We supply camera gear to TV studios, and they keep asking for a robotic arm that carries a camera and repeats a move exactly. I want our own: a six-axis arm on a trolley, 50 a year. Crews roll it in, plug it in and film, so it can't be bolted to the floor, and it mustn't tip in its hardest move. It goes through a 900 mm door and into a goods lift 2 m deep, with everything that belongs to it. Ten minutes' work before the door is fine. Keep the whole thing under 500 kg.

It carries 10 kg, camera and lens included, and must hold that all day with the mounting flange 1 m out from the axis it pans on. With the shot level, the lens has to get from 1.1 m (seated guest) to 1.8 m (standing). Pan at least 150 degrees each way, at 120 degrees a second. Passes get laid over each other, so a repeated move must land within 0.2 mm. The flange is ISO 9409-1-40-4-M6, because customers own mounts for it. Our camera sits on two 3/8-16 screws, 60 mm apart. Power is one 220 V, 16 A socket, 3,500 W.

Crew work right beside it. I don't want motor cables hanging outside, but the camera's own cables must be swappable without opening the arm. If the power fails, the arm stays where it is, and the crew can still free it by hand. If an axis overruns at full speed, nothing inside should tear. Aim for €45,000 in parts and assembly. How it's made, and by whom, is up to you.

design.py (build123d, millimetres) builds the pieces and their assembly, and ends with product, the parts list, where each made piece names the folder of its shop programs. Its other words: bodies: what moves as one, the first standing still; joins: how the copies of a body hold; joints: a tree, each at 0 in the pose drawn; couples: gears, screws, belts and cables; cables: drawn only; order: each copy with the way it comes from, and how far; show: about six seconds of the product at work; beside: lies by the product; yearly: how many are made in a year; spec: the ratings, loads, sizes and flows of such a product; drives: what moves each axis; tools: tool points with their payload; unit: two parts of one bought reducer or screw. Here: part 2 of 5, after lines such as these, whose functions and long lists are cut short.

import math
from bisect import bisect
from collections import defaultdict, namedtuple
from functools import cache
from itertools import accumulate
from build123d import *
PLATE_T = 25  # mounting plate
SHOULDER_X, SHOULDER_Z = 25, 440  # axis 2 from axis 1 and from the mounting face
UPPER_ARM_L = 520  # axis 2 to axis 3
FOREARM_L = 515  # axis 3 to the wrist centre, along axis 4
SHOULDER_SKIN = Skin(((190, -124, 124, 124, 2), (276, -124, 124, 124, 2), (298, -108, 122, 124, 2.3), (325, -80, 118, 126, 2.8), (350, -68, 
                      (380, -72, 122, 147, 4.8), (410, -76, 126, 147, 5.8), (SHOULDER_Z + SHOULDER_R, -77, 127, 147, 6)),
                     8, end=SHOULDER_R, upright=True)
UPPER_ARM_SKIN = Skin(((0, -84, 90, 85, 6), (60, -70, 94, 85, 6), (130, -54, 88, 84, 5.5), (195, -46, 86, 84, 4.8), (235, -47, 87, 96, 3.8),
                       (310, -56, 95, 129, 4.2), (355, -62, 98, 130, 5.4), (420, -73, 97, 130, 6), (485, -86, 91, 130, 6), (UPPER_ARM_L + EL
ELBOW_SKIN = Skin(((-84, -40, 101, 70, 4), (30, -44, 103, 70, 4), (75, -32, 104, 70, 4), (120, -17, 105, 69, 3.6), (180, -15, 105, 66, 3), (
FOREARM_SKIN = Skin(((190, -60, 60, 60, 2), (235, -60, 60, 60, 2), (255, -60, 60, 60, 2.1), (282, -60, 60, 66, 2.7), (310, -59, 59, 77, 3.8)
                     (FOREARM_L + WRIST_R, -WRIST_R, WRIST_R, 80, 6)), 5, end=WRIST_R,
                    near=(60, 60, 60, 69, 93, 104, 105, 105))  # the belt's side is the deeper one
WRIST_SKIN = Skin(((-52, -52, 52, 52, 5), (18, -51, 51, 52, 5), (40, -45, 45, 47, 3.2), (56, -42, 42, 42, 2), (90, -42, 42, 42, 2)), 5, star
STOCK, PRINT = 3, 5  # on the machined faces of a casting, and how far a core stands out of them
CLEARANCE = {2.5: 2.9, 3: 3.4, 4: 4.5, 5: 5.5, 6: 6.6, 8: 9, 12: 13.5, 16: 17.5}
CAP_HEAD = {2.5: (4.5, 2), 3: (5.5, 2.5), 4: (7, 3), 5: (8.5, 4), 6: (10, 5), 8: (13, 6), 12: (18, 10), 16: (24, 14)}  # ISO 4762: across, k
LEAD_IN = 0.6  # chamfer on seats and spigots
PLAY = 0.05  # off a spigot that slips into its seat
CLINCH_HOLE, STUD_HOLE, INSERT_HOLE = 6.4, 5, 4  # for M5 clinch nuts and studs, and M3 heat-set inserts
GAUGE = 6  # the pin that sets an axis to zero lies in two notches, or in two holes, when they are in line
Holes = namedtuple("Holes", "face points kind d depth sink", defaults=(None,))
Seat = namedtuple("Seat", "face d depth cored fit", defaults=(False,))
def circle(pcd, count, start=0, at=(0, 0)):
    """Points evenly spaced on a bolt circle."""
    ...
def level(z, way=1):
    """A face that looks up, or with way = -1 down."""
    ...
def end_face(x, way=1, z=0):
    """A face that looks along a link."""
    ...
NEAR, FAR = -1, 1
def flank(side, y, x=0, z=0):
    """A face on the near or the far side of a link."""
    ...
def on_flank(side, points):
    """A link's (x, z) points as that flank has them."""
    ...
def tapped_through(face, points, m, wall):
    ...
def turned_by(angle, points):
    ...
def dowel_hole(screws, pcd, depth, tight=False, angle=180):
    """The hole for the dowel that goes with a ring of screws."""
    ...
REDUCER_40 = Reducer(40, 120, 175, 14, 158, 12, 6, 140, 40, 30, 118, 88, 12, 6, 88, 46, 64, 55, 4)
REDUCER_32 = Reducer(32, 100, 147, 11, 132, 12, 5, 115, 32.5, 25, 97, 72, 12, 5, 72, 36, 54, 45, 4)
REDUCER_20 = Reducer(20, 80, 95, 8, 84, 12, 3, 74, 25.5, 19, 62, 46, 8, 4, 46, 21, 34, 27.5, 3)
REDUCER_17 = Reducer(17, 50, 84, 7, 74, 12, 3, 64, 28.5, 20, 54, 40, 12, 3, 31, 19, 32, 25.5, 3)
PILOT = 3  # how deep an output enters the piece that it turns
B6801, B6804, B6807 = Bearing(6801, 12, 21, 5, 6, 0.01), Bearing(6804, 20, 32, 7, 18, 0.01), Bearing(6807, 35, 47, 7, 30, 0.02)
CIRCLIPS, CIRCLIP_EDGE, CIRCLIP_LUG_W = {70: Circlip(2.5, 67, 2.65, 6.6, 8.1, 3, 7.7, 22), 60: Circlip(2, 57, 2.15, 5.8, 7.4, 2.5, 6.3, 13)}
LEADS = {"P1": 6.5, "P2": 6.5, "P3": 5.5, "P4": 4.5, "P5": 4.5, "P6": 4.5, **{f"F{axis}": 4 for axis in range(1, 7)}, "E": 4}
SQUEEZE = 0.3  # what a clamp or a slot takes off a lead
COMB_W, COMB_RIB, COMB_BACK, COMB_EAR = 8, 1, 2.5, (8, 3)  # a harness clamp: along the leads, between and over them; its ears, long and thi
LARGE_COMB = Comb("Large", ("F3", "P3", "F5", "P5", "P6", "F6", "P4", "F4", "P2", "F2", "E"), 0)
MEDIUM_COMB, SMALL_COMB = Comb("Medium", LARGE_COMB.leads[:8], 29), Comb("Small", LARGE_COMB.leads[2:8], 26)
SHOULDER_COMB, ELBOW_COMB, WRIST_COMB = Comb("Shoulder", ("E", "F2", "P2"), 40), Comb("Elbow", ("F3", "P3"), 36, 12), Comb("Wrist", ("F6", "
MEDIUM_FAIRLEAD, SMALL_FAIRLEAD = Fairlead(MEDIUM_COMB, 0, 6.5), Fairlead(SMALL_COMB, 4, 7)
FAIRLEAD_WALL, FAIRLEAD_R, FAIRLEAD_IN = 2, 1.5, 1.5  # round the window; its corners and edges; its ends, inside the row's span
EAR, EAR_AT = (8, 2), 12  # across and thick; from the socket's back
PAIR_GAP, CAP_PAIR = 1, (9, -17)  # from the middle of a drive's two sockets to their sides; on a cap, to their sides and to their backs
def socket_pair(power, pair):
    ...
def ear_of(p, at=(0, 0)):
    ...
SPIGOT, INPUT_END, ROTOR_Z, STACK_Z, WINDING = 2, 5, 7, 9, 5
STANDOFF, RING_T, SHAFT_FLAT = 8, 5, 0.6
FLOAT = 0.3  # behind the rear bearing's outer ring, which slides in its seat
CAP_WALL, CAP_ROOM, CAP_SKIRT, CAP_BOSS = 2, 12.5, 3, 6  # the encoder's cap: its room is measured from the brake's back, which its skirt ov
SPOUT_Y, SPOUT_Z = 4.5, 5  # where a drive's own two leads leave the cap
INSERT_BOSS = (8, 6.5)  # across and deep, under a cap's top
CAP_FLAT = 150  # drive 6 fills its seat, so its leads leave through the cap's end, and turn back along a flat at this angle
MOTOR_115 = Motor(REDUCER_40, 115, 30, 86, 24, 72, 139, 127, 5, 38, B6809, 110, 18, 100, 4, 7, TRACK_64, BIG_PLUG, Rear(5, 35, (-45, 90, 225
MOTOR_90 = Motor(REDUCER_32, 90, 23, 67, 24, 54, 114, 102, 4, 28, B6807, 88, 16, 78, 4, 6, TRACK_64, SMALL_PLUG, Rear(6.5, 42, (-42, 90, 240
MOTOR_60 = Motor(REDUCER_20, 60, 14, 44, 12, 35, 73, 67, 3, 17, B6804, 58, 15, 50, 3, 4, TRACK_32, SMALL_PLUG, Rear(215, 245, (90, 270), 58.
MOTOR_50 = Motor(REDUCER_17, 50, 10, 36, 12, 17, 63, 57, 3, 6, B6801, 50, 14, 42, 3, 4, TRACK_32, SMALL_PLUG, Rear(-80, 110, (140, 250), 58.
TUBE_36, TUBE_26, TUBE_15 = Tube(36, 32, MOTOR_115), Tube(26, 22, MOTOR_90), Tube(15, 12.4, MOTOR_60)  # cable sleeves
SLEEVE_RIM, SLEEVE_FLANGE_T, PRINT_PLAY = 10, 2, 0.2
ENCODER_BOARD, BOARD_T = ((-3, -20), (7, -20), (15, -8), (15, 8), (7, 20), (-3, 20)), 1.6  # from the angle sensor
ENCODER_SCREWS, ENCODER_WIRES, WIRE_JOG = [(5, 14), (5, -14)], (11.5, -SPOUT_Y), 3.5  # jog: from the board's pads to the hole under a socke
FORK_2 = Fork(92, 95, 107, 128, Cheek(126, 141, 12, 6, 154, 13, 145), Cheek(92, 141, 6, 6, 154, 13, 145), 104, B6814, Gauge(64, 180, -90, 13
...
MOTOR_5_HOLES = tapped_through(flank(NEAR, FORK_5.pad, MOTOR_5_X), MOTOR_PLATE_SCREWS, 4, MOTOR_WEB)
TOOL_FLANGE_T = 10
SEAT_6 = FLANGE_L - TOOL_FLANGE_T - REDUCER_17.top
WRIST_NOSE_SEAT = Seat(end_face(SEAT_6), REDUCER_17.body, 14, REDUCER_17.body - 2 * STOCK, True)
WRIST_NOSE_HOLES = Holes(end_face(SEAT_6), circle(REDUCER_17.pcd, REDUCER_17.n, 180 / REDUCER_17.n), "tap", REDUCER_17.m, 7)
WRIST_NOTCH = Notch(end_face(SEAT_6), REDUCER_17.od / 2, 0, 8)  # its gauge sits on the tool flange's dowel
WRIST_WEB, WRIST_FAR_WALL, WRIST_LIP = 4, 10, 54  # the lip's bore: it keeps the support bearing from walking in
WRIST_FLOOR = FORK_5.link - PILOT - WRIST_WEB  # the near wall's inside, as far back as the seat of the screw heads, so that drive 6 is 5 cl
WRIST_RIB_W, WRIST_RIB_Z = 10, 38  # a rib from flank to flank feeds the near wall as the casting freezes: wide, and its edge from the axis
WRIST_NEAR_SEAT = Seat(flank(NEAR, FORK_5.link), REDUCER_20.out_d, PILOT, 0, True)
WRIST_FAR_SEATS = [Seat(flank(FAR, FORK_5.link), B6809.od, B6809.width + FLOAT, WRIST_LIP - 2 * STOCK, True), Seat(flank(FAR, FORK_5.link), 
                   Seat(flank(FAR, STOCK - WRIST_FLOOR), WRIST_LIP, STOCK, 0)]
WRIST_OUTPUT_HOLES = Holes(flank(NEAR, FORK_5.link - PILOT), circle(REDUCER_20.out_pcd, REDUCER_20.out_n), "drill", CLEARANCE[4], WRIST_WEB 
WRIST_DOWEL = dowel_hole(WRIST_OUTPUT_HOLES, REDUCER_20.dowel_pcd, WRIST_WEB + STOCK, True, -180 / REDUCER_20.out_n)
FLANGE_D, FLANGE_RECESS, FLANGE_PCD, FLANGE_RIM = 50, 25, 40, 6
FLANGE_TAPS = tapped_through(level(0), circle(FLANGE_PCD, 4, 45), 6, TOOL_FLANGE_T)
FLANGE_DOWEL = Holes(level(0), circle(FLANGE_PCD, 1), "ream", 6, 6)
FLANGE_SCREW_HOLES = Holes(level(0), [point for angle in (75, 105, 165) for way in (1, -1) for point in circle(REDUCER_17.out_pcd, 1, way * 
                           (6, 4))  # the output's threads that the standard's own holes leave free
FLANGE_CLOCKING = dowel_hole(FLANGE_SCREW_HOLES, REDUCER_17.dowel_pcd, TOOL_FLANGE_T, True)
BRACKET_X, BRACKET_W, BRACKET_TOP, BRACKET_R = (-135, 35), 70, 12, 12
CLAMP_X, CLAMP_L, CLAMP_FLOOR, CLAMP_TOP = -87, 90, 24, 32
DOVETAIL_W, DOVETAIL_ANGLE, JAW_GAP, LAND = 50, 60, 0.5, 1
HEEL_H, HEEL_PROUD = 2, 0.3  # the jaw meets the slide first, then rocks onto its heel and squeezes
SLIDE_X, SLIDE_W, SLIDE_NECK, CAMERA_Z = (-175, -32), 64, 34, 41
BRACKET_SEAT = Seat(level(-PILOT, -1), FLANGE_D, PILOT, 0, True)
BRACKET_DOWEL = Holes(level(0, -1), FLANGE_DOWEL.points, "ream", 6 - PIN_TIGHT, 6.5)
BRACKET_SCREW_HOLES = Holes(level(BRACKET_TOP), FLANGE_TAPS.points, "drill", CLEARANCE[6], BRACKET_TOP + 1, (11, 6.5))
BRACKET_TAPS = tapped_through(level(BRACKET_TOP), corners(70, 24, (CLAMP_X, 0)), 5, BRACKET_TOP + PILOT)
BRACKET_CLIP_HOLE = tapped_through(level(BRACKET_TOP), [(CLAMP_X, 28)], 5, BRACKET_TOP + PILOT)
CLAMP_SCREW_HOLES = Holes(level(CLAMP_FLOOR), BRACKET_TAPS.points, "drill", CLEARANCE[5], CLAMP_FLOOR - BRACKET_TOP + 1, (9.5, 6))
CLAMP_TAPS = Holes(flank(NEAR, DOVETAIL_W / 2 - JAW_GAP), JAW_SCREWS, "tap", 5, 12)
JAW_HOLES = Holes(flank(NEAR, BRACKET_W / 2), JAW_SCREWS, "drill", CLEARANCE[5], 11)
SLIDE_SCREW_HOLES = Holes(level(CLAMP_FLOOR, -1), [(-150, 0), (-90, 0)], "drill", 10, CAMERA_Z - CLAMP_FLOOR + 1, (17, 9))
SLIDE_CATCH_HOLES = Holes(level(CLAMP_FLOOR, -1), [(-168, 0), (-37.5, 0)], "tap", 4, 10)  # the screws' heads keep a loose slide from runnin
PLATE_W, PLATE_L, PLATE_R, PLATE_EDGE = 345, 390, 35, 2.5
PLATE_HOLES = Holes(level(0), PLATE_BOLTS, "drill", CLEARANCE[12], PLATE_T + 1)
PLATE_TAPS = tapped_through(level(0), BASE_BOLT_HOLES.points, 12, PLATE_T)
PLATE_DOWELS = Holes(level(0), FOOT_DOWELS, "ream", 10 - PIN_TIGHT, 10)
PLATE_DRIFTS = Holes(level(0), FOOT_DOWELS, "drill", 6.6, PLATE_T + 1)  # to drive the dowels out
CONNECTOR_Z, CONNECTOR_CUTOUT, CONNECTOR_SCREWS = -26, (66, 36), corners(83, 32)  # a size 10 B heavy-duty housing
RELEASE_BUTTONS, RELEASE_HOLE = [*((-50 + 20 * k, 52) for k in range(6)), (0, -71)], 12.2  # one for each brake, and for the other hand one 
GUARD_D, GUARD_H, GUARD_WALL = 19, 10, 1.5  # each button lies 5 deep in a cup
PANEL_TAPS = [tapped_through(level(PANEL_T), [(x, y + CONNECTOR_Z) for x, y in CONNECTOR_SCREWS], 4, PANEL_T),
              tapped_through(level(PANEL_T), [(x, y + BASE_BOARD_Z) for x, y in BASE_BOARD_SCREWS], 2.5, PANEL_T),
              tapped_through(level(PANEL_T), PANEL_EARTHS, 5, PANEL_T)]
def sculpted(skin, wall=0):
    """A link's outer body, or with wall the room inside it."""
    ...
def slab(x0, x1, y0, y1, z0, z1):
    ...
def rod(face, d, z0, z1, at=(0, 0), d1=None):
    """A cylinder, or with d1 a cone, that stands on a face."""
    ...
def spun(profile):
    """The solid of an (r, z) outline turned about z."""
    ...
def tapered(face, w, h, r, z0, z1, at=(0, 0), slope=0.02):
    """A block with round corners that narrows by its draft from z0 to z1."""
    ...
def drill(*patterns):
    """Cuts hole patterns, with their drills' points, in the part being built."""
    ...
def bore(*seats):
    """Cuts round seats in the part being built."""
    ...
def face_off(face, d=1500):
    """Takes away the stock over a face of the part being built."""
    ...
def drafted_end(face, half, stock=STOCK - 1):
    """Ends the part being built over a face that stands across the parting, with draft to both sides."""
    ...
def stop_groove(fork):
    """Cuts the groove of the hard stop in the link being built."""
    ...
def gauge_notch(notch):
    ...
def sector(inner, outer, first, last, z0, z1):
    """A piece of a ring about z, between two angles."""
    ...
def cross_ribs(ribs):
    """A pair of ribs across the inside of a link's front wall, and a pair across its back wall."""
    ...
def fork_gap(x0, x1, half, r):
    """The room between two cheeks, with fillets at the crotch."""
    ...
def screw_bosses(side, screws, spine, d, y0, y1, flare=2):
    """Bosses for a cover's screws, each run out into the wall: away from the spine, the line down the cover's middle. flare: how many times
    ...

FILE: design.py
def cheek_metal(fork, hinge, fixing):
    """What stands in the room of both cheeks: the pads, and the bosses of the cover's screws."""
    pads = [rod(flank(side, 0, *hinge), cheek(fork, side).flange + 1, fork.gap + 1, fork.pad + STOCK) for side in (NEAR, FAR)]
    return pads + [boss for side in (NEAR, FAR) for boss in screw_bosses(side, fixing.screws, fixing.spine, 2.5 * fixing.m, fork.seam - 4.5 * fixing.m, fork.seam + PRINT + 1, CAST_BOSS_FLARE)]


def cheek_cores(fork, hinge):
    return [rod(flank(side, 0, *hinge), cheek(fork, side).bore - 2 * STOCK, 0, fork.pad + 5) for side in (NEAR, FAR)]


def hub_barrel(d, half):
    """A link's hub, with draft from its middle."""
    return spun([(0, -half), (d / 2 - 0.02 * half, -half), (d / 2, 0), (d / 2 - 0.02 * half, half), (0, half)]).rotate(Axis.X, 90)


def hub_ends(d, fork, reducer):
    """The reducer's wall and the far wall of a hub."""
    return [rod(flank(NEAR, 0), d - 1, fork.link - reducer.top - reducer.flange - 1, 150), rod(flank(FAR, 0), d - 1, fork.link - HUB_FAR_WALL, 150)]


def hub_room(d, fork, reducer):
    """The core of a hub, from print to print."""
    seat, far, out = fork.link - reducer.top, fork.link - HUB_FAR_WALL, fork.link + PRINT
    recess, body, bearing, room = (reducer.od + 4) / 2 - STOCK, reducer.body / 2 - STOCK, fork.bearing.od / 2 - STOCK, d / 2 - 8
    return spun([(0, out), (recess, out), (recess, seat + STOCK), (body, seat + STOCK), (body, seat - reducer.flange - 1), (room, seat - reducer.flange - 1),
                 (room, -far), (bearing, -far), (bearing, -out), (0, -out)]).rotate(Axis.X, 90)


def between_seams(skin, fork, wall=0):
    """A skin as far as the stock on the two seams, or its room, which runs straight out through them so that no feather edge is left."""
    half = fork.seam - 1 if wall else fork.seam + STOCK
    body = (sculpted(skin, wall) & slab(-700, 700, -half, half, -700, 700)).solid()
    if wall:
        body = body.fuse(*(Solid.extrude(mouth, mouth.normal_at() * (1 + PRINT)) for mouth in body.faces().filter_by(GeomType.PLANE).filter_by(Axis.Y)))
    return body


# ================================================================ Castings: the outer body and the cores as poured, then the machining
def connector_box(wall, z0, back):
    """The box behind the base, or with wall the room in it. Its sides lean in by their draft."""
    half, top, lean = BOX_W / 2 - wall, BOX_TOP - wall, 0.02 * (BOX_TOP - z0)
    with BuildPart(mode=Mode.PRIVATE) as box:
        with BuildSketch(Plane.YZ.offset(back)) as outline:
            Polygon((-half, z0), (half, z0), (half - lean, top), (lean - half, top), align=None)
            fillet(outline.vertices().group_by(Axis.Y)[-1], BOX_R - wall)
        extrude(amount=-back - 40)
    return box.part.solid()


def foot_blend():
    """The fillet from the barrel to the corners of the foot."""
    r = BASE_D[0] / 2 - 0.2
    with BuildPart(mode=Mode.PRIVATE) as blend:
        with BuildSketch(Plane.XZ):
            with Locations((0, FOOT_T)):
                Rectangle(r + FOOT_BLEND, FOOT_BLEND, align=Align.MIN)
            with Locations((r + FOOT_BLEND, FOOT_T + FOOT_BLEND)):
                Circle(FOOT_BLEND, mode=Mode.SUBTRACT)
        revolve()
        add(tapered(Plane.XY, FOOT_W, FOOT_W, FOOT_R, FOOT_T, FOOT_T + FOOT_BLEND), mode=Mode.INTERSECT)
    return blend.part


def foot_pocket():
    """The room that lightens the foot's two rear corners, inside the connector box."""
    (wide, floor, r), long = FOOT_POCKET, FOOT_W / 2 - BASE_WALL
    with BuildPart(mode=Mode.PRIVATE) as pocket:
        add(tapered(Plane.XY, long, wide, 2 * r, FOOT_T + BASE_WALL + 1, floor, (-long / 2, 0)))
        fillet(pocket.edges().group_by(Axis.Z)[0], r)
    return pocket.part.solid()


@cache
def base_body():
    with BuildPart() as body:
        add(connector_box(0, FOOT_T, BOX_X - 7))
        split(bisect_by=Plane((BOX_X - 2, 0, BOX_TOP), z_dir=(1, 0, -0.018)))
        add(rod(Plane.XY, BASE_D[0], FOOT_T, BASE_H + STOCK, d1=BASE_D[1]))
        add(tapered(Plane.XY, FOOT_W, FOOT_W, FOOT_R, FOOT_T, -STOCK))
        add(foot_blend())
    return body.part


@cache
def base_core():
    under, well, body = SEAT_1 - SEAT_WALL, WELL_D / 2 - STOCK, REDUCER_40.body / 2 - STOCK
    foot, top = (d / 2 - BASE_WALL for d in BASE_D)
    with BuildPart() as core:
        add(connector_box(BASE_WALL, FOOT_T + BASE_WALL, BOX_X + BASE_WALL))
        add(rod(Plane.XY, BASE_D[1], under, BASE_H), mode=Mode.SUBTRACT)
        add(spun([(0, -PRINT), (foot - 4, -PRINT), (foot - 4, FOOT_T), (foot, FOOT_T + BASE_WALL + 3), (top, under - 5), (top - 5, under), (body, under),
                  (body, SEAT_1 + STOCK), (well, SEAT_1 + STOCK), (well, BASE_H + PRINT), (0, BASE_H + PRINT)]))
        add(foot_pocket())
        with BuildSketch(end_face(BOX_X - 8, 1, PANEL_Z)):
            RectangleRounded(WINDOW_W, WINDOW_H, WINDOW_R)
        extrude(amount=30)
        with BuildSketch(WEB_FACE) as web:
            with Locations((0, -WEB_FOOT)):
                Rectangle(WEB_W, under - WEB_FOOT, align=(Align.CENTER, Align.MAX))
            fillet(web.vertices().group_by(Axis.Y)[-1], WEB_R)
        extrude(amount=-WEB_T, mode=Mode.SUBTRACT)
    return core.part


def base_dowel_slot():
    (x0, y0), (x1, y1) = FOOT_DOWELS
    with BuildSketch(mode=Mode.PRIVATE) as slot:
        with Locations((x1, y1)):
            SlotOverall(BASE_SLOT_L, BASE_DOWEL_HOLE.d, math.degrees(math.atan2(y1 - y0, x1 - x0)))
    return slot.sketch


@cache
def make_base():
    with BuildPart() as base:
        add(base_body())
        add(base_core(), mode=Mode.SUBTRACT)
        face_off(level(0, -1))
        face_off(level(BASE_H))
        split(bisect_by=end_face(BOX_X))
        bore(*BASE_TOP_SEATS)
        drill(BASE_REDUCER_HOLES, BASE_STOP_HOLES, BASE_STOP_DOWELS, BASE_BOLT_HOLES, BASE_DOWEL_HOLE, BASE_PANEL_HOLES, BASE_PORT, WEB_HOLES)
        extrude(base_dowel_slot(), BASE_DOWEL_HOLE.depth, mode=Mode.SUBTRACT)
        gauge_notch(BASE_NOTCH)
    return base.part


def saddle(wall, half):
    """The room between the shoulder's cheeks, grown by wall."""
    (back, front), (gentle, steep) = SADDLE_X, (math.tan(math.radians(fall)) for fall in SADDLE_FALL)
    toe = front + (SADDLE_Z - SADDLE_TOE) / steep
    with BuildPart(mode=Mode.PRIVATE) as room:
        with BuildSketch(Plane.XZ) as outline:
            Polygon((-150, SADDLE_Z - (150 + back) * gentle), (back, SADDLE_Z), (front, SADDLE_Z), (toe, SADDLE_TOE), (150, SADDLE_TOE - (150 - toe) * gentle), (150, 570), (-150, 570), align=None)
            if wall:
                offset(amount=wall, kind=Kind.INTERSECTION)
            else:
                fillet(outline.vertices().sort_by_distance((front, SADDLE_Z))[0], 6)
        extrude(amount=half, both=True)
    return room.part.solid()


@cache
def shoulder_body():
    with BuildPart() as body:
        add(between_seams(SHOULDER_SKIN, FORK_2))
        drafted_end(level(SHOULDER_FOOT, -1), BASE_D[1] / 2)
    return body.part


@cache
def shoulder_core():
    with BuildPart() as core:
        add(between_seams(SHOULDER_SKIN, FORK_2, SHOULDER_SKIN.wall))
        split(bisect_by=level(SHOULDER_FOOT + SHOULDER_FLOOR))
        add(saddle(SHOULDER_SKIN.wall, FORK_2.gap + CHEEK_WALL), mode=Mode.SUBTRACT)
        add(cheek_metal(FORK_2, (SHOULDER_X, SHOULDER_Z), SHOULDER_COVER), mode=Mode.SUBTRACT)
        add(rod(Plane.XY, 2.2 * STOP_PIN[0], SHOULDER_FOOT, SHOULDER_FOOT + STOP_PIN_SEAT, (-STOP_CIRCLE / 2, 0)), mode=Mode.SUBTRACT)
        with BuildSketch(level(SHOULDER_FOOT)):
            with GridLocations(2 * SADDLE_RIBS[0] + 60, SADDLE_RIBS[1], 2, 3):
                Rectangle(60, RIB_T)
        extrude(amount=SADDLE_Z - SHOULDER_FOOT, mode=Mode.SUBTRACT)
        add(cheek_cores(FORK_2, (SHOULDER_X, SHOULDER_Z)))
        add(rod(Plane.XY, SHOULDER_FOOT_SEAT.cored, SHOULDER_FOOT - PRINT, SHOULDER_FOOT + SHOULDER_FLOOR + 1))
        add(rod(Plane.XY, SADDLE_HOLE, SADDLE_Z - 20, SADDLE_Z + 1))
        add(saddle(0, FORK_2.gap))
    return core.part


@cache
def make_shoulder():
    with BuildPart() as shoulder:
        add(shoulder_body())
        add(shoulder_core(), mode=Mode.SUBTRACT)
        face_off(level(SHOULDER_FOOT, -1))
        bore(SHOULDER_FOOT_SEAT)
        drill(SHOULDER_FOOT_HOLES, SHOULDER_FOOT_DOWEL, SHOULDER_STOP_HOLE, SHOULDER_EARTH_HOLE, hub_dowel(FORK_2, SHOULDER_X, SHOULDER_Z), *pin_holes(FORK_2, SHOULDER_X, SHOULDER_Z).values())
        gauge_notch(SHOULDER_NOTCH)
        for side in (NEAR, FAR):
            face_off(flank(side, FORK_2.seam))
            bore(*cheek_seats(FORK_2, side, SHOULDER_X, SHOULDER_Z))
            drill(cheek_holes(FORK_2, side, SHOULDER_X, SHOULDER_Z), cover_holes(FORK_2, side, SHOULDER_COVER))
    return shoulder.part


@cache
def upper_arm_body():
    with BuildPart() as body:
        add(between_seams(UPPER_ARM_SKIN, FORK_3))
        add(hub_barrel(HUB_2_D, FORK_2.link + STOCK))
    return body.part


def crotch_bevel(wall, half):
    """The room over the bevelled land between the elbow's cheeks, grown by wall."""
    return CROTCH_LANDS[1].location * slab(-half, half, -60, 60, -wall, 50)


@cache
def upper_arm_core():
    rib_z, rib_deep = CROTCH_RIB
    with BuildPart() as core:
        add(between_seams(UPPER_ARM_SKIN, FORK_3, UPPER_ARM_SKIN.wall))
        add(fork_gap(CROTCH_3 - UPPER_ARM_SKIN.wall, 640, FORK_3.gap + CHEEK_WALL, 20), mode=Mode.SUBTRACT)
        add(crotch_bevel(CHEEK_WALL, FORK_3.gap + CHEEK_WALL), mode=Mode.SUBTRACT)
        add([*cross_ribs(UPPER_ARM_RIBS), slab(CROTCH_3 - UPPER_ARM_SKIN.wall - rib_deep, CROTCH_3 + 20, -FORK_3.gap - 2, FORK_3.gap + 2, rib_z - RIB_T / 2, rib_z + RIB_T / 2)], mode=Mode.SUBTRACT)
        with BuildSketch() as bar:
            with Locations((ARM_BAR.origin.X, ARM_BAR.origin.Y - ARM_BAR_T / 2)):
                SlotOverall(ARM_BAR_W, ARM_BAR_T)
        extrude(bar.sketch, HUB_2_D / 2, both=True, mode=Mode.SUBTRACT)
        add(cheek_metal(FORK_3, (UPPER_ARM_L, 0), ELBOW_COVER), mode=Mode.SUBTRACT)
        add(hub_ends(HUB_2_D, FORK_2, REDUCER_40), mode=Mode.SUBTRACT)
        add(hub_room(HUB_2_D, FORK_2, REDUCER_40))
        add(cheek_cores(FORK_3, (UPPER_ARM_L, 0)))
        add([fork_gap(CROTCH_3, 640, FORK_3.gap, 12), crotch_bevel(0, FORK_3.gap)])
    return core.part


@cache
def make_upper_arm():
    with BuildPart() as arm:
        add(upper_arm_body())
        add(upper_arm_core(), mode=Mode.SUBTRACT)
        for side in (NEAR, FAR):
            face_off(flank(side, FORK_3.seam))
            face_off(flank(side, FORK_2.link), HUB_2_D + 2)
            bore(*hub_seats(FORK_2, REDUCER_40, side), *cheek_seats(FORK_3, side, UPPER_ARM_L, 0))
            drill(cheek_holes(FORK_3, side, UPPER_ARM_L, 0), cover_holes(FORK_3, side, ELBOW_COVER))
        drill(hub_holes(FORK_2, REDUCER_40), gauge_hole(FORK_2), hub_dowel(FORK_3, UPPER_ARM_L, 0), *pin_holes(FORK_3, UPPER_ARM_L, 0).values(), ARM_BAR_HOLES)
    return arm.part

@cache
def elbow_block_body():
    with BuildPart() as body:
        add(sculpted(ELBOW_SKIN))
        drafted_end(NOSE, 60)
        add(hub_barrel(HUB_3_D, FORK_3.link + STOCK))
        add(rod(LID, LID_D + 6, -12, STOCK, d1=LID_D + 2))
    return body.part


@cache
def elbow_block_core():
    with BuildPart() as core:
        add(sculpted(ELBOW_SKIN, ELBOW_SKIN.wall))
        split(bisect_by=end_face(SEAT_4 - 10), keep=Keep.BOTTOM)
        add([*hub_ends(HUB_3_D, FORK_3, REDUCER_32), rod(LID, LID_D, -10, 5)], mode=Mode.SUBTRACT)
        add([*cross_ribs(ELBOW_RIBS), rod(EYE_HOLE.face, EYE_D - 4, -EYE_BOSS, 5, (EYE_X, 0))], mode=Mode.SUBTRACT)
        add(hub_room(HUB_3_D, FORK_3, REDUCER_32))
        add(rod(LID, LID_HOLE, -20, PRINT))
        add(rod(NOSE, NOSE_SEATS[1].cored, -40, 0))
        add(rod(NOSE, NOSE_SEATS[0].cored, STOCK - NOSE_SEATS[0].depth, PRINT))
    return core.part


@cache
def make_elbow_block():
    with BuildPart() as block:
        add(elbow_block_body())
        add(elbow_block_core(), mode=Mode.SUBTRACT)
        for side in (NEAR, FAR):
            face_off(flank(side, FORK_3.link), HUB_3_D + 2)
            bore(*hub_seats(FORK_3, REDUCER_32, side))
        face_off(NOSE)
        face_off(LID, LID_D + 6)
        bore(*NOSE_SEATS)
        with BuildSketch(Plane.XZ):  # the flat for the lifting eye's collar
            with Locations((EYE_X, EYE_SEAT_Z + EYE_RUN_OUT)):
                SlotCenterToCenter(EYE_D, 2 * EYE_RUN_OUT)
        extrude(amount=EYE_FLAT, both=True, mode=Mode.SUBTRACT)
        drill(hub_holes(FORK_3, REDUCER_32), gauge_hole(FORK_3), NOSE_HOLES, LID_HOLES, EYE_HOLE)
        gauge_notch(NOSE_NOTCH)
    return block.part


@cache
def forearm_body():
    with BuildPart() as body:
        add(between_seams(FOREARM_SKIN, FORK_5))
        drafted_end(FOREARM_BACK, 60)
    return body.part


@cache
def forearm_core():
    length, width, _, corner = MOTOR_PLATE
    floor, (lug_x, lug_z), (lug_w, lug_t) = FORK_5.pad - 1, CLIP_LUG_AT, CLIP_LUG
    with BuildPart() as core:
        add(between_seams(FOREARM_SKIN, FORK_5, FOREARM_SKIN.wall))
        split(bisect_by=FOREARM_BACK.offset(-FOREARM_BACK_WALL), keep=Keep.BOTTOM)
        add(fork_gap(CROTCH_5 - FOREARM_SKIN.wall, 600, floor, 13), mode=Mode.SUBTRACT)
        add(slab(MOTOR_5_X - length / 2 - 2, CROTCH_5 + 15, -floor, MOTOR_WEB - FORK_5.pad, -70, 70), mode=Mode.SUBTRACT)  # web for motor 5
        add(slab(lug_x - lug_w / 2, lug_x + lug_w / 2, -lug_t / 2, lug_t / 2, -70, lug_z + lug_w / 2), mode=Mode.SUBTRACT)
        add(tapered(MOTOR_5_SEAT.face, length, width, corner, -4, STOCK), mode=Mode.SUBTRACT)
        add(tapered(SHELF_HOLES.face, *SHELF, 3, floor - SHELF_Y - 1, 0, (SHELF_HOLES.points[0][0], 0)), mode=Mode.SUBTRACT)
        add(cheek_metal(FORK_5, (FOREARM_L, 0), WRIST_COVER), mode=Mode.SUBTRACT)
        add(cheek_cores(FORK_5, (FOREARM_L, 0)))
        add(rod(MOTOR_5_SEAT.face, MOTOR_5_SEAT.cored, -12, 5))
        add(rod(FOREARM_BACK, FOREARM_BACK_SEAT.cored, -FOREARM_BACK_WALL - 1, PRINT))
        add(rod(end_face(CROTCH_5), CROTCH_HOLE, -10, 1))
        add(fork_gap(CROTCH_5, 600, FORK_5.gap, 6))
    return core.part


@cache
def make_forearm():
    with BuildPart() as forearm:
        add(forearm_body())
        add(forearm_core(), mode=Mode.SUBTRACT)
        face_off(FOREARM_BACK)
        for side in (NEAR, FAR):
            face_off(flank(side, FORK_5.seam))
            bore(*cheek_seats(FORK_5, side, FOREARM_L, 0))
            drill(cheek_holes(FORK_5, side, FOREARM_L, 0), cover_holes(FORK_5, side, WRIST_COVER))
        with BuildSketch(MOTOR_5_SEAT.face):
            RectangleRounded(*MOTOR_PAD)
        extrude(amount=FORK_5.seam - FORK_5.pad + 1, mode=Mode.SUBTRACT)
        bore(FOREARM_BACK_SEAT, MOTOR_5_SEAT)
        drill(FOREARM_BACK_HOLES, FOREARM_BACK_DOWEL, MOTOR_5_HOLES, CLIP_LUG_HOLE, SHELF_HOLES, *pin_holes(FORK_5, FOREARM_L, 0).values())
        gauge_notch(FOREARM_NOTCH)
    return forearm.part


@cache
def wrist_housing_body():
    with BuildPart() as body:
        add(sculpted(WRIST_SKIN))
        add(slab(-60, 100, -FORK_5.link - STOCK, FORK_5.link + STOCK, -60, 60), mode=Mode.INTERSECT)
        drafted_end(end_face(SEAT_6), REDUCER_17.od / 2)
        drafted_end(end_face(0.6 - WRIST_SKIN.start, -1), 0, 0)
    return body.part


@cache
def wrist_housing_core():
    pad = WRIST_FAR_SEATS[2]
    with BuildPart() as core:
        add(sculpted(WRIST_SKIN, WRIST_SKIN.wall))
        add(slab(-60, SEAT_6 - WRIST_NOSE_SEAT.depth + 1, -WRIST_FLOOR, FORK_5.link - WRIST_FAR_WALL, -60, 60), mode=Mode.INTERSECT)
        add(rod(pad.face, pad.d - 2, -STOCK - 1, 0), mode=Mode.SUBTRACT)
        add(slab(-WRIST_RIB_W / 2, WRIST_RIB_W / 2, -FORK_5.link, FORK_5.link, -60, -WRIST_RIB_Z), mode=Mode.SUBTRACT)
        add(rod(end_face(SEAT_6), WRIST_NOSE_SEAT.cored, -20, PRINT))
        add(rod(WRIST_FAR_SEATS[0].face, WRIST_FAR_SEATS[0].cored, -WRIST_FAR_WALL - 2, PRINT))
    return core.part


@cache
def make_wrist_housing():
    with BuildPart() as housing:
        add(wrist_housing_body())
        add(wrist_housing_core(), mode=Mode.SUBTRACT)
        for face in (end_face(SEAT_6), flank(NEAR, FORK_5.link), flank(FAR, FORK_5.link)):
            face_off(face)
        bore(WRIST_NOSE_SEAT, WRIST_NEAR_SEAT, *WRIST_FAR_SEATS)
        drill(WRIST_NOSE_HOLES, WRIST_OUTPUT_HOLES, WRIST_DOWEL, gauge_hole(FORK_5))
        gauge_notch(WRIST_NOTCH)
        stop_groove(FORK_5)
    return housing.part


# ================================================================ Covers, cut from the skins
def cover(skin, fork, fixing, side=NEAR):
    """The cap of a cheek, with a flat face and sunk screws."""
    seam, face, screws, m = flank(side, fork.seam), cheek(fork, side).face, fixing.screws, fixing.m
    with BuildPart(mode=Mode.PRIVATE) as room:
        add(sculpted(skin, COVER_WALL))
        split(bisect_by=flank(side, face - COVER_WALL), keep=Keep.BOTTOM)
        add(screw_bosses(side, screws, fixing.spine, CAP_HEAD[m][0] + 4, fork.seam - 1, face), mode=Mode.SUBTRACT)
    with BuildPart() as cap:
        add(sculpted(skin))
        split(bisect_by=seam)
        split(bisect_by=flank(side, face), keep=Keep.BOTTOM)
        add(room.part, mode=Mode.SUBTRACT)
        height = face - fork.seam
        drill(Holes(seam.offset(height), on_flank(side, screws), "drill", CLEARANCE[m], height + 1, (CAP_HEAD[m][0] + 1, height - COVER_GRIP)))
    return cap.part


def far_cover(plain, fork, clips):
    """With open clips for the camera's cables."""
    r = BUNDLE_D / 2
    with BuildPart() as cap:
        add(plain)
        for x, z, heading in clips:
            with BuildSketch(Plane(flank(FAR, fork.far.face, x, z).location * Rot(0, 0, heading) * Plane.YZ.location)):
                with Locations((0, r + 1)):
                    Circle(r + CLIP_WALL)
                    Circle(r + 0.2, mode=Mode.SUBTRACT)
                    Rectangle(1.6 * r, 2 * r, align=(Align.CENTER, Align.MIN), mode=Mode.SUBTRACT)
            extrude(amount=7, both=True)
    return cap.part


@cache
def make_near_shoulder_cover():
    return cover(SHOULDER_SKIN, FORK_2, SHOULDER_COVER)


@cache
def make_far_shoulder_cover():
    return far_cover(mirror(make_near_shoulder_cover(), Plane.XZ), FORK_2, SHOULDER_CLIPS)


@cache
def make_near_elbow_cover():
    return cover(UPPER_ARM_SKIN, FORK_3, ELBOW_COVER)


@cache
def make_far_elbow_cover():
    return far_cover(mirror(make_near_elbow_cover(), Plane.XZ), FORK_3, ELBOW_CLIPS)


@cache
def make_near_wrist_cover():
    return cover(FOREARM_SKIN, FORK_5, WRIST_COVER)


@cache
def make_far_wrist_cover():
    return far_cover(cover(FOREARM_SKIN, FORK_5, WRIST_COVER, FAR), FORK_5, WRIST_CLIPS)


# ================================================================ Encoder caps, harness clamps and guards
def cap_ears(m):
    """Where a cap that carries its sockets has inserts for them."""
    return [ear_of(*socket) for socket in socket_pair(m.plug, CAP_PAIR)] if m.rear.spout is None else []


def own_leads(m):
    """A drive's power and feedback lead: across, and beside the middle of the spout."""
    return ({115: LEADS["P2"], 90: LEADS["P3"]}.get(m.od, LEADS["P6"]), SPOUT_Y), (LEADS["F1"], -SPOUT_Y)


def cap_outline(m, wall):
    """A cap's room, or with wall its outside."""
    r = m.rear.bore / 2 + wall
    with BuildSketch(mode=Mode.PRIVATE) as outline:
        Circle(r)
        if m.rear.spout == 0:
            with PolarLocations(m.brake_d / 2 + PRINT_PLAY + wall, 1, CAP_FLAT):
                Rectangle(r, 2 * r, align=(Align.MIN, Align.CENTER), mode=Mode.SUBTRACT)
        elif m.rear.spout and wall:
            Rectangle(r + m.rear.spout, 4.6 * SPOUT_Y, align=(Align.MIN, Align.CENTER))
    return outline.sketch


def encoder_cap(m):
    """Shuts the spinning pole ring in, carries the free end of the cable sleeve, and grips the drive's own leads. z = 0 is the brake's back."""
    rear, top = m.rear, level(m.rear.high)
    with BuildPart() as cap:
        extrude(top * cap_outline(m, CAP_WALL), -rear.high - CAP_SKIRT)
        chamfer(cap.edges().group_by(Axis.Z)[-1], LEAD_IN)
        extrude(level(CAP_ROOM) * cap_outline(m, 0), -CAP_ROOM - CAP_SKIRT, mode=Mode.SUBTRACT)
        add([rod(Plane.XY, CAP_BOSS, 0, CAP_ROOM, at) for at in m.cap_screws])
        plain_holes(top, m.cap_screws, CLEARANCE[3], rear.high)
        if rear.guide:
            b = rear.guide
            seat = rear.high - 1 - b.width
            add(rod(Plane.XY, b.od + 4, seat, rear.high))
            add([rod(Plane.XY, b.od + PRINT_PLAY, 0, seat + b.width), rod(Plane.XY, b.od - 2.5, 0, rear.high)], mode=Mode.SUBTRACT)
        if rear.comb:
            plain_holes(top, m.comb_screws, *INSERT_BOSS, mode=Mode.ADD)
            plain_holes(top, m.comb_screws, INSERT_HOLE, INSERT_BOSS[1] - 1)
        if rear.spout is None:
            add([rod(top, EAR[0], CAP_ROOM - rear.high, 0, at) for at in cap_ears(m)])
            plain_holes(top, cap_ears(m), INSERT_HOLE, rear.high - CAP_ROOM)
            plain_holes(top, [m.lead, (m.wires[0] - WIRE_JOG, m.wires[1])], m.lead_d, rear.high - CAP_ROOM)  # the wires' ways into the sockets
        elif rear.spout == 0:
            for (d, _), at, deep in zip(own_leads(m), (m.lead, m.wires), (INSERT_BOSS[1], rear.high - STANDOFF - BOARD_T - 1)):  # the leads are drawn through two tight bosses
                plain_holes(top, [at], d + 3, deep, mode=Mode.ADD)
                plain_holes(top, [at], d - SQUEEZE, deep)
        else:
            with BuildSketch(Plane.YZ.offset(rear.bore / 2 - 2)):  # the leads are pressed into two slots
                for d, y in own_leads(m):
                    with Locations((y, -CAP_SKIRT)):
                        SlotCenterToCenter(2 * (SPOUT_Z + CAP_SKIRT), d - SQUEEZE, rotation=90)
            extrude(amount=CAP_WALL + rear.spout + 2, mode=Mode.SUBTRACT)
    return cap.part


def harness_clamp(comb):
    """Presses each lead of a row, which runs along x, onto the face that it is screwed to."""
    with BuildPart() as clamp:
        with BuildSketch(Plane.YZ):
            Rectangle(comb.span, max(LEADS[lead] for lead in comb.leads) + COMB_BACK, align=(Align.CENTER, Align.MIN))
            Rectangle(comb.span + 2 * COMB_EAR[0], COMB_EAR[1], align=(Align.CENTER, Align.MIN))
            for lead, y in comb.lanes.items():
                with Locations((y, 0)):
                    SlotOverall(2 * (LEADS[lead] - SQUEEZE), LEADS[lead], rotation=90, mode=Mode.SUBTRACT)
        extrude(amount=COMB_W / 2, both=True)
        plain_holes(level(COMB_EAR[1]), comb.screws, CLEARANCE[3], COMB_EAR[1])
    return clamp.part


def fairlead(f):
    """A window with round edges, for a row of leads that runs along x. Without a sill, the face that it is screwed to closes it."""
    wide, foot = f.comb.span - 2 * FAIRLEAD_IN, f.sill or -FAIRLEAD_WALL
    with BuildPart() as eye:
        with BuildSketch(Plane.YZ):
            Rectangle(wide + 2 * FAIRLEAD_WALL, f.sill + f.high + FAIRLEAD_WALL, align=(Align.CENTER, Align.MIN))
            Rectangle(f.comb.span + 2 * COMB_EAR[0], COMB_EAR[1], align=(Align.CENTER, Align.MIN))
            with Locations((0, foot)):
                RectangleRounded(wide, f.sill + f.high - foot, FAIRLEAD_R, align=(Align.CENTER, Align.MIN), mode=Mode.SUBTRACT)
        extrude(amount=COMB_W / 2, both=True)
        mouths = eye.faces().filter_by(Axis.X).edges().filter_by_position(Axis.Y, -wide / 2 - 0.1, wide / 2 + 0.1).filter_by_position(Axis.Z, 0.1, f.sill + f.high + 0.1)
        fillet(mouths, FAIRLEAD_R)
        plain_holes(level(COMB_EAR[1]), f.comb.screws, CLEARANCE[3], COMB_EAR[1])
    return eye.part


@cache
def make_encoder_cap_115():
    return encoder_cap(MOTOR_115)


@cache
def make_encoder_cap_90():
    return encoder_cap(MOTOR_90)


@cache
def make_encoder_cap_60():
    return encoder_cap(MOTOR_60)


@cache
def make_encoder_cap_50():
    return encoder_cap(MOTOR_50)


@cache
def make_large_harness_clamp():
    return harness_clamp(LARGE_COMB)


@cache
def make_medium_harness_clamp():
    return harness_clamp(MEDIUM_COMB)


@cache
def make_small_harness_clamp():
    return harness_clamp(SMALL_COMB)


@cache
def make_shoulder_harness_clamp():
    return harness_clamp(SHOULDER_COMB)


@cache
def make_elbow_harness_clamp():
    return harness_clamp(ELBOW_COMB)


@cache
def make_wrist_harness_clamp():
    return harness_clamp(WRIST_COMB)


@cache
def make_medium_fairlead():
    return fairlead(MEDIUM_FAIRLEAD)


@cache
def make_small_fairlead():
    return fairlead(SMALL_FAIRLEAD)


STAND_INSERTS = [point for comb, angle in STAND_CLAMPS for point in comb.holes(angle)]


@cache
def make_clamp_stand():
    """Stands on the flange of axis 1's cable sleeve, on that flange's screws."""
    top = level(STAND_H)
    with BuildPart() as stand:
        Cylinder(TUBE_36.d / 2 + SLEEVE_RIM + 2, STAND_H, align=(Align.CENTER, Align.CENTER, Align.MIN))
        with BuildSketch(top):
            Circle(STAND_D / 2)
        extrude(amount=-STAND_T)
        Hole(TUBE_36.bore / 2)
        fillet(stand.edges().group_by(Axis.Z)[-1].sort_by(SortBy.RADIUS)[0], 3)
        drill(Holes(top, sleeve_screws(TUBE_36), "drill", CLEARANCE[3], STAND_H + 1, STAND_SINK))
        plain_holes(top, STAND_INSERTS, INSERT_HOLE, STAND_T)
    return stand.part


@cache
def make_button_guard():
    """The button's own nut holds it on the panel."""
    with BuildPart() as guard:
        Cylinder(GUARD_D / 2, GUARD_H, align=(Align.CENTER, Align.CENTER, Align.MIN))
        with Locations((0, 0, GUARD_H)):
            CounterBoreHole(RELEASE_HOLE / 2 + PRINT_PLAY, GUARD_D / 2 - GUARD_WALL, GUARD_H - GUARD_WALL)
        fillet(guard.edges().group_by(Axis.Z)[-1], 0.5)
    return guard.part


# ================================================================ Turned pieces
Turned = namedtuple("Turned", "outside inside")  # (r, z) along each, from the low end


def stepped(z, *steps, way=1):
    """The outline of steps (diameter, where it ends) from z on, with a lead-in on each edge. way: 1 outside, -1 in a bore."""
    points = []
    for k, (d, end) in enumerate(steps):
        rises = [way * (d - steps[i][0]) / 2 if 0 <= i < len(steps) else 1 for i in (k - 1, k + 1)]
        (first, first_l), (last, last_l) = ((0, 0) if rise <= 0 else (rise, 0.5) if rise <= 0.5 else [min(0.5, rise - 0.5)] * 2 for rise in rises)
        points += [(d / 2 - way * first, z), (d / 2, z + first_l), (d / 2, end - last_l), (d / 2 - way * last, end)]
        z = end
    return list(dict.fromkeys((round(r, 3), round(z, 3)) for r, z in points))


def turned(shape):
    """The revolve that begins a turned piece."""
    with BuildSketch(Plane.XZ) as outline:
        Polygon(*shape.outside, *shape.inside[::-1], align=None)
    revolve(outline.sketch, Axis.Z)


def motor_housing_shape(m):
    return Turned(stepped(0, (m.case, m.back)),
                  stepped(0, (m.od + 0.05, m.stack_z + m.stack), (m.od - 4, m.wall), (m.bearing.od + 0.02, m.wall + m.bearing.width + FLOAT), (m.bearing.od - 3, m.back), way=-1))


def motor_housing_holes(m):
    back = level(m.back)
    return [Holes(back, m.ties, "drill", CLEARANCE[m.tie_m], m.back + 0.5), tapped_through(back, m.brake_screws + m.earth, m.brake_m, m.back - m.wall),
            Holes(back, [m.lead], "drill", m.lead_d, m.back - m.wall + 1)]


def motor_housing(m):
    """The stator is bonded against the shoulder; the same bore centres on the reducer's spigot."""
    with BuildPart() as housing:
        turned(motor_housing_shape(m))
        drill(*motor_housing_holes(m))
    return housing.part


def shaft_steps(m):
    """Flange, rotor seat, bearing shoulder, bearing seat, and the tail for brake and pole ring."""
    r = m.reducer
    between_heads = r.in_pcd - CAP_HEAD[r.in_m][0] - 0.5
    return [(r.in_d + 6 + max(m.rotor_bore - r.in_d - 2, 0), ROTOR_Z), *[(between_heads, m.rotor_z)] * bool(m.setback), (m.rotor_bore - 0.04, m.rotor_end),
            (min(between_heads, m.bearing.bore + 2.5), m.wall), (m.bearing.bore + m.bearing.tight, m.wall + m.bearing.width + 0.5), (m.bearing.bore - 0.04, m.tail)]


def rotor_shaft_shape(m):
    return Turned(stepped(INPUT_END - 2, *shaft_steps(m)), stepped(INPUT_END - 2, (m.reducer.in_d, INPUT_END), (m.hollow, m.tail), way=-1))


def rotor_shaft_holes(m):
    return Holes(level(INPUT_END, -1), circle(m.reducer.in_pcd, 6), "drill", m.reducer.in_m + 0.3, m.heads - INPUT_END + 0.5)


def brake_flat(m):
    """Cuts the flat that drives the brake's disc and the pole ring."""
    add(slab(m.bearing.bore / 2 - SHAFT_FLAT, 40, -20, 20, m.back, m.tail + 1), mode=Mode.SUBTRACT)


def rotor_shaft(m):
    with BuildPart() as shaft:
        turned(rotor_shaft_shape(m))
        drill(rotor_shaft_holes(m))
        brake_flat(m)
    return shaft.part


PULLEY_END = TEETH_Z + PULLEY_W - PULLEY_RECESS - 0.2  # a shaft stops short of its washer
KEY_Z = (PULLEY_Z + PULLEY_END) / 2
WRIST_SHAFT = Turned(stepped(-PULLEY_END, (PULLEY_BORE - 0.02, -PULLEY_Z), (B6801.bore + B6801.tight, B6801.width - NOSE_BEARING), (B6801.bore + 2, SPIGOT + 1), *shaft_steps(MOTOR_60)),
                     [(0, -PULLEY_END), (0, MOTOR_60.tail)])
WRIST_SHAFT_HOLE = Holes(level(-PULLEY_END, -1), [(0, 0)], "tap", 3, 9)


def key_seat(z):
    """Cuts the seat of a pulley's key."""
    with BuildSketch(Plane.YZ.offset(PULLEY_BORE / 2 - KEY[2])) as seat:
        with Locations((0, z)):
            SlotOverall(KEY[1], KEY[0], rotation=90)
    extrude(seat.sketch, 3, mode=Mode.SUBTRACT)


@cache
def make_wrist_motor_shaft():
    with BuildPart() as shaft:
        turned(WRIST_SHAFT)
        drill(WRIST_SHAFT_HOLE)
        key_seat(-KEY_Z)
        brake_flat(MOTOR_60)
    return shaft.part


# z = 0 is the end of reducer 5's input, which enters a pilot
REDUCER_PULLEY = Turned([(TIP_R, -PULLEY_PILOT), (TIP_R, PULLEY_W - PULLEY_PILOT)],
                        stepped(-PULLEY_PILOT, (REDUCER_20.in_d, 0), (REDUCER_20.bore - 1, PULLEY_WEB), (REDUCER_20.in_d + 1, PULLEY_W - PULLEY_PILOT), way=-1))

REDUCER_PULLEY_HOLES = Holes(level(PULLEY_WEB), circle(REDUCER_20.in_pcd, 6), "drill", CLEARANCE[3], PULLEY_WEB + 0.5)


def pulley_grooves(z, width):
    """Cuts the grooves for the belt's teeth."""
    with BuildSketch(level(z)) as grooves:
        with PolarLocations(TIP_R, PULLEY_TEETH):
            SlotOverall(2 * GROOVE_DEEP, GROOVE_W)
    extrude(grooves.sketch, width, mode=Mode.SUBTRACT)


@cache
def make_reducer_pulley():
    with BuildPart() as pulley:  # HTD 3M; the motor's pulley has the flanges
        turned(REDUCER_PULLEY)
        drill(REDUCER_PULLEY_HOLES)
        pulley_grooves(-PULLEY_PILOT, PULLEY_W)
    return pulley.part


# What ties a reducer's output to the next link. z = 0 is the output's face, which enters a pilot; the cable sleeve is screwed on in the middle.
# way: the angle from which the leads come, through a clamp on the flange
Coupling = namedtuple("Coupling", "reducer tube steps web dish flange_holes pcd way", defaults=(None,))


def sunk_screws(face, c):
    """The holes of a flange that is screwed into a cheek; the leads pass over their heads."""
    return Holes(face, circle(c.pcd, c.count, 180 / c.count), "drill", CLEARANCE[c.m], c.flange_t + 1, (math.floor(CAP_HEAD[c.m][0]) + 1, c.m + 0.5))


def output_hub(fork, tube, way):
    seat, c = fork.pad - fork.link, fork.near
    return Coupling(tube.motor.reducer, tube, ((c.bore - PLAY, seat), (c.flange, seat + c.flange_t)), HUB_WEB, fork.dish, sunk_screws(level(seat + c.flange_t), c), c.pcd, way)


TURNTABLE_TOP = SHOULDER_FOOT - SEAT_1 - REDUCER_40.top
ROLL_HUB_TOP = ROLL_SEAM + 1 - SEAT_4 - REDUCER_20.top
TURNTABLE = Coupling(REDUCER_40, TUBE_36, ((128, TURNTABLE_TOP - TURNTABLE_T), (TURNTABLE_D, TURNTABLE_TOP), (TURNTABLE_SPIGOT - PLAY, TURNTABLE_TOP + 6)), HUB_WEB, 104,
                     Holes(level(TURNTABLE_TOP), SHOULDER_FOOT_HOLES.points, "drill", CLEARANCE[6], TURNTABLE_T + 1), TURNTABLE_PCD)
ROLL_HUB = Coupling(REDUCER_20, TUBE_15, ((70, ROLL_HUB_TOP - ROLL_HUB_T), (ROLL_HUB_D, ROLL_HUB_TOP), (ROLL_HUB_SPIGOT - PLAY, ROLL_HUB_TOP + 6)), 8, 56,
                    Holes(level(ROLL_HUB_TOP), FOREARM_BACK_HOLES.points, "drill", CLEARANCE[4], ROLL_HUB_T + 1), ROLL_HUB_PCD)
SHOULDER_HUB, ELBOW_HUB = output_hub(FORK_2, TUBE_36, -90), output_hub(FORK_3, TUBE_26, 180)


def coupling_shape(c):
    return Turned(stepped(-PILOT, *c.steps), stepped(-PILOT, (c.reducer.out_d, 0), (c.tube.d + 0.3, c.web), (c.dish, c.steps[-1][1]), way=-1))


def sleeve_screws(tube):
    return circle(tube.d + SLEEVE_RIM + 2, 3, 15)


def comb_reach(c):
    return (c.dish + COMB_W) / 2 + 1


def coupling_holes(c):
    r, flange = c.reducer, c.flange_holes
    web = Holes(level(c.web), circle(r.out_pcd, r.out_n), "drill", CLEARANCE[r.out_m], c.web + 1)
    holes = {"reducer screws": web, "flange screws": flange, "sleeve screws": tapped_through(web.face, sleeve_screws(c.tube), 3, c.web),
             "reducer dowel": dowel_hole(web, r.dowel_pcd, c.web, True, 180 / r.out_n), "flange dowel": dowel_hole(flange, c.pcd, flange.depth - 1.5, True)}
    if c.way is not None:
        holes["clamp screws"] = Holes(flange.face, c.tube.motor.rear.comb._replace(reach=comb_reach(c)).holes(c.way), "tap", 3, 6.5)
    return holes


def coupling(c):
    with BuildPart() as hub:
        turned(coupling_shape(c))
        drill(*coupling_holes(c).values())
    return hub.part


def circlip_groove(fork):
    """Behind the support bearing: across, and its two flanks. The wrist has a lip in its housing instead."""
    b = fork.bearing
    clip, face = CIRCLIPS.get(b.bore), fork.link - fork.pad - b.width
    return clip and (clip.groove, face - clip.slot, face)


def trunnion_shape(fork):
    """z = 0 seats on the cheek's pad; the nose carries the support bearing, and the drive's own leads pass through."""
    b, c, shoulder, groove = fork.bearing, fork.far, fork.link - fork.pad, circlip_groove(fork)
    nose, r = groove[1] - CIRCLIP_EDGE if groove else shoulder - b.width - 0.5, b.bore / 2 - 4
    return Turned(stepped(nose, (b.bore + b.tight, shoulder), (b.bore + 4, fork.gap - fork.pad), (c.bore - PLAY, 0), (c.flange, c.flange_t)),
                  [(r + 1.5, nose), (r, nose + 1.5), (r, c.flange_t - 3), (r + 3, c.flange_t)])


def trunnion_holes(fork):
    top, deep, pins = level(fork.far.flange_t), fork.far.flange_t + 1, pin_holes(fork, 0, 0)
    holes = {"flange screws": sunk_screws(top, fork.far), "gauge pin": Holes(top, pins["gauge pin"].points, "drill", CLEARANCE[GAUGE], deep)}
    if fork is FORK_5:
        holes["clamp screws"] = tapped_through(top, fork.comb.holes(fork.sockets), 3, fork.far.flange_t)
    else:
        holes["clamp and socket screws"] = Holes(top, fork.comb.holes(fork.sockets) + socket_ears(fork), "tap", 3, 7)
    if fork.stop:
        holes["stop pin"] = Holes(top, pins["stop pin"].points, "ream", fork.stop.pin, deep)
    if fork is FORK_2:
        holes["earth screw"] = Holes(top, SHOULDER_EARTH, "drill", CLEARANCE[5], deep)
    return holes


def trunnion(fork):
    groove = circlip_groove(fork)
    with BuildPart() as pin:
        turned(trunnion_shape(fork))
        if groove:
            add(ring(fork.bearing.od, *groove), mode=Mode.SUBTRACT)
        drill(*trunnion_holes(fork).values())
    return pin.part


TOOL_FLANGE = Turned(stepped(-TOOL_FLANGE_T - PILOT, (60, -FLANGE_RIM), (FLANGE_D - 0.02, 0)),
                     stepped(-TOOL_FLANGE_T - PILOT, (REDUCER_17.out_d, -TOOL_FLANGE_T), (16, -FLANGE_RIM), (FLANGE_RECESS, 0), way=-1))


@cache
def make_tool_flange():
    with BuildPart() as flange:  # ISO 9409-1-40-4-M6
        turned(TOOL_FLANGE)
        drill(FLANGE_TAPS, FLANGE_DOWEL, FLANGE_SCREW_HOLES, FLANGE_CLOCKING)
    return flange.part


def sleeve_length(c):
    return c.web + c.reducer.top + c.reducer.depth + c.tube.motor.cap_top


def cable_sleeve(c):
    """Lines the spinning shaft, so that the leads don't chafe. Its flange is screwed to the slow hub, its tip runs in the bearing of the encoder's cap."""
    tube, length, b = c.tube, sleeve_length(c), c.tube.motor.rear.guide
    with BuildPart() as liner:
        with BuildSketch():
            Circle(tube.d / 2 + SLEEVE_RIM)
            with Locations(*sleeve_screws(tube)):
                Circle(CLEARANCE[3] / 2, mode=Mode.SUBTRACT)
        extrude(amount=SLEEVE_FLANGE_T)
        tip, shoulder = (b.bore - PRINT_PLAY) / 2, b.width + 3 - length
        add(spun([(0, 0), (tube.d / 2, 0), (tube.d / 2, shoulder + 2), (tip, shoulder), (tip, 1 - length), (tip - 0.3, -length), (0, -length)]))
        Hole(tube.bore / 2)
        fillet(liner.edges().group_by(Axis.Z)[-1].sort_by_distance((0, 0, 0))[0], 1.5)
    return liner.part


@cache
def make_motor_housing_115():
    return motor_housing(MOTOR_115)


@cache
def make_motor_housing_90():
    return motor_housing(MOTOR_90)


@cache
def make_motor_housing_60():
    return motor_housing(MOTOR_60)


@cache
def make_motor_housing_50():
    return motor_housing(MOTOR_50)


@cache
def make_rotor_shaft_115():
    return rotor_shaft(MOTOR_115)


@cache
def make_rotor_shaft_90():
    return rotor_shaft(MOTOR_90)


@cache
def make_rotor_shaft_60():
    return rotor_shaft(MOTOR_60)


@cache
def make_rotor_shaft_50():
    return rotor_shaft(MOTOR_50)


@cache
def make_turntable():
    return coupling(TURNTABLE)


@cache
def make_shoulder_hub():
    return coupling(SHOULDER_HUB)


@cache
def make_elbow_hub():
    return coupling(ELBOW_HUB)


@cache
def make_roll_hub():
    return coupling(ROLL_HUB)


@cache
def make_shoulder_trunnion():
    return trunnion(FORK_2)


@cache
def make_elbow_trunnion():
    return trunnion(FORK_3)


@cache
def make_wrist_trunnion():
    return trunnion(FORK_5)


@cache
def make_cable_sleeve_36():
    return cable_sleeve(TURNTABLE)


@cache
def make_cable_sleeve_26():
    return cable_sleeve(ELBOW_HUB)


@cache
def make_cable_sleeve_15():
    return cable_sleeve(ROLL_HUB)


# ================================================================ Milled pieces
MOTOR_PLATE_SEAT = Seat(level(B6801.width - NOSE_BEARING), B6801.od - B6801.tight, B6801.width, B6801.od - 3)
MOTOR_PLATE_WAY = Holes(level(SPIGOT), [(0, 0)], "drill", B6801.od + 2, SPIGOT + NOSE_BEARING - B6801.width)  # the drill's point is the bearing's lead-in
MOTOR_5_TURN = 90  # its plugs face the elbow
MOTOR_PLATE_HOLES = [Holes(level(SPIGOT), [(0, 0)], "drill", B6801.od - 3, SPIGOT + MOTOR_NOSE[1] + 0.5), tapped_through(level(0), turned_by(MOTOR_5_TURN, MOTOR_60.ties), MOTOR_60.tie_m, MOTOR_PLATE[2])]


@cache
def make_wrist_motor_plate():
    length, width, thick, corner = MOTOR_PLATE
    with BuildPart() as plate:
        with BuildSketch():
            RectangleRounded(length, width, corner)
            with Locations(*MOTOR_PLATE_SCREWS):  # it slides to tighten the belt
                SlotCenterToCenter(BELT_TAKE_UP, CLEARANCE[4], mode=Mode.SUBTRACT)
        extrude(amount=-thick)
        add([rod(Plane.XY, MOTOR_60.od, 0, SPIGOT), rod(Plane.XY, MOTOR_NOSE[0], -MOTOR_NOSE[1], 0)])
        bore(MOTOR_PLATE_SEAT)
        drill(MOTOR_PLATE_WAY, *MOTOR_PLATE_HOLES)
    return plate.part


@cache
def make_stop_block():
    half, high = STOP_BLOCK
    with BuildPart() as block:
        add(sector(*STOP_TRACK, -half, half, 0, high))
        drill(STOP_BLOCK_HOLES, STOP_BLOCK_DOWEL)
    return block.part


@cache
def make_stop_dog():
    """Lies loose in the well, between the reducer's flange, the wall and the shoulder's foot."""
    inner, thick, high = STOP_TOOTH
    with BuildPart() as dog:
        add([sector(*STOP_TRACK, -DOG_BODY, DOG_BODY, 0, DOG_H), sector(*STOP_TRACK, -DOG_WINGS, DOG_WINGS, DOG_H - WING_T, DOG_H)])
        with BuildSketch(level(DOG_H)):
            with Locations((inner, 0)):
                Rectangle(inner, thick, align=(Align.MIN, Align.CENTER))
            Circle(STOP_TRACK[1], mode=Mode.INTERSECT)
        extrude(amount=high - DOG_H)
    return dog.part


@cache
def make_camera_bracket():
    with BuildPart() as bracket:
        with BuildSketch(level(BRACKET_TOP)):
            with Locations((sum(BRACKET_X) / 2, 0)):
                RectangleRounded(BRACKET_X[1] - BRACKET_X[0], BRACKET_W, BRACKET_R)
        extrude(amount=-BRACKET_TOP - PILOT)
        bore(BRACKET_SEAT)
        drill(BRACKET_DOWEL, BRACKET_SCREW_HOLES, BRACKET_TAPS, BRACKET_CLIP_HOLE)
    return bracket.part


def dovetail(z):
    """Half the dovetail's width at height z."""
    return DOVETAIL_W / 2 - (z - CLAMP_FLOOR) / math.tan(math.radians(DOVETAIL_ANGLE))


LIP, SOLE = dovetail(CLAMP_TOP - LAND), dovetail(CLAMP_FLOOR + LAND)


@cache
def make_clamp_base():
    near, far = JAW_GAP - DOVETAIL_W / 2, BRACKET_W / 2
    with BuildPart() as clamp:
        with BuildSketch(Plane.YZ.offset(CLAMP_X)):
            Polygon((near, BRACKET_TOP), (far, BRACKET_TOP), (far, CLAMP_TOP), (LIP, CLAMP_TOP), (LIP, CLAMP_TOP - LAND), (dovetail(CLAMP_FLOOR), CLAMP_FLOOR), (near, CLAMP_FLOOR), align=None)
        extrude(amount=CLAMP_L / 2, both=True)
        drill(CLAMP_SCREW_HOLES, CLAMP_TAPS)
    return clamp.part


@cache
def make_clamp_jaw():
    back, inner, heel = -BRACKET_W / 2, -DOVETAIL_W / 2, BRACKET_TOP + HEEL_H
    with BuildPart() as jaw:
        with BuildSketch(Plane.YZ.offset(CLAMP_X)):
            Polygon((back, BRACKET_TOP), (inner + HEEL_PROUD, BRACKET_TOP), (inner + HEEL_PROUD, heel), (inner, heel), (inner, CLAMP_FLOOR),
                    (-LIP, CLAMP_TOP - LAND), (-LIP, CLAMP_TOP), (back, CLAMP_TOP), align=None)
        extrude(amount=CLAMP_L / 2, both=True)
        drill(JAW_HOLES)
    return jaw.part


@cache
def make_camera_slide():
    half = [(SOLE, CLAMP_FLOOR), (SOLE, CLAMP_FLOOR + LAND), (dovetail(SLIDE_NECK), SLIDE_NECK), (SLIDE_W / 2, SLIDE_NECK), (SLIDE_W / 2, CAMERA_Z)]
    with BuildPart() as slide:
        with BuildSketch(Plane.YZ.offset(SLIDE_X[0])):
            Polygon(*half, *((-y, z) for y, z in half[::-1]), align=None)
        extrude(amount=SLIDE_X[1] - SLIDE_X[0])
        drill(SLIDE_SCREW_HOLES, SLIDE_CATCH_HOLES)
    return slide.part


def mounting_plate_blank():
    with BuildSketch(mode=Mode.PRIVATE) as blank:
        RectangleRounded(PLATE_W, PLATE_L, PLATE_R)
    return blank.sketch


@cache
def make_mounting_plate():
    with BuildPart() as plate:
        extrude(mounting_plate_blank(), -PLATE_T)
        chamfer(plate.edges().group_by(Axis.Z)[-1], PLATE_EDGE)
        drill(PLATE_HOLES, PLATE_TAPS, PLATE_DOWELS, PLATE_DRIFTS)
    return plate.part


# ================================================================ Sheet, plate and tube
def connector_panel_blank():
    with BuildSketch(mode=Mode.PRIVATE) as blank:
        RectangleRounded(PANEL_W, PANEL_H, PANEL_R)
        with Locations((0, CONNECTOR_Z)):
            RectangleRounded(*CONNECTOR_CUTOUT, 2, mode=Mode.SUBTRACT)
        with Locations(*RELEASE_BUTTONS):
            Circle(RELEASE_HOLE / 2, mode=Mode.SUBTRACT)
        with Locations(*PANEL_SCREWS):
            Circle(CLEARANCE[4] / 2, mode=Mode.SUBTRACT)
    return blank.sketch


@cache
def make_connector_panel():
    with BuildPart() as panel:
        extrude(connector_panel_blank(), PANEL_T)
        drill(*PANEL_TAPS)
    return panel.part


def panel_gasket_blank():
    with BuildSketch(mode=Mode.PRIVATE) as blank:
        RectangleRounded(PANEL_W, PANEL_H, PANEL_R)
        RectangleRounded(WINDOW_W, WINDOW_H, WINDOW_R, mode=Mode.SUBTRACT)
        with Locations(*PANEL_SCREWS):
            Circle(CLEARANCE[4] / 2, mode=Mode.SUBTRACT)
    return blank.sketch
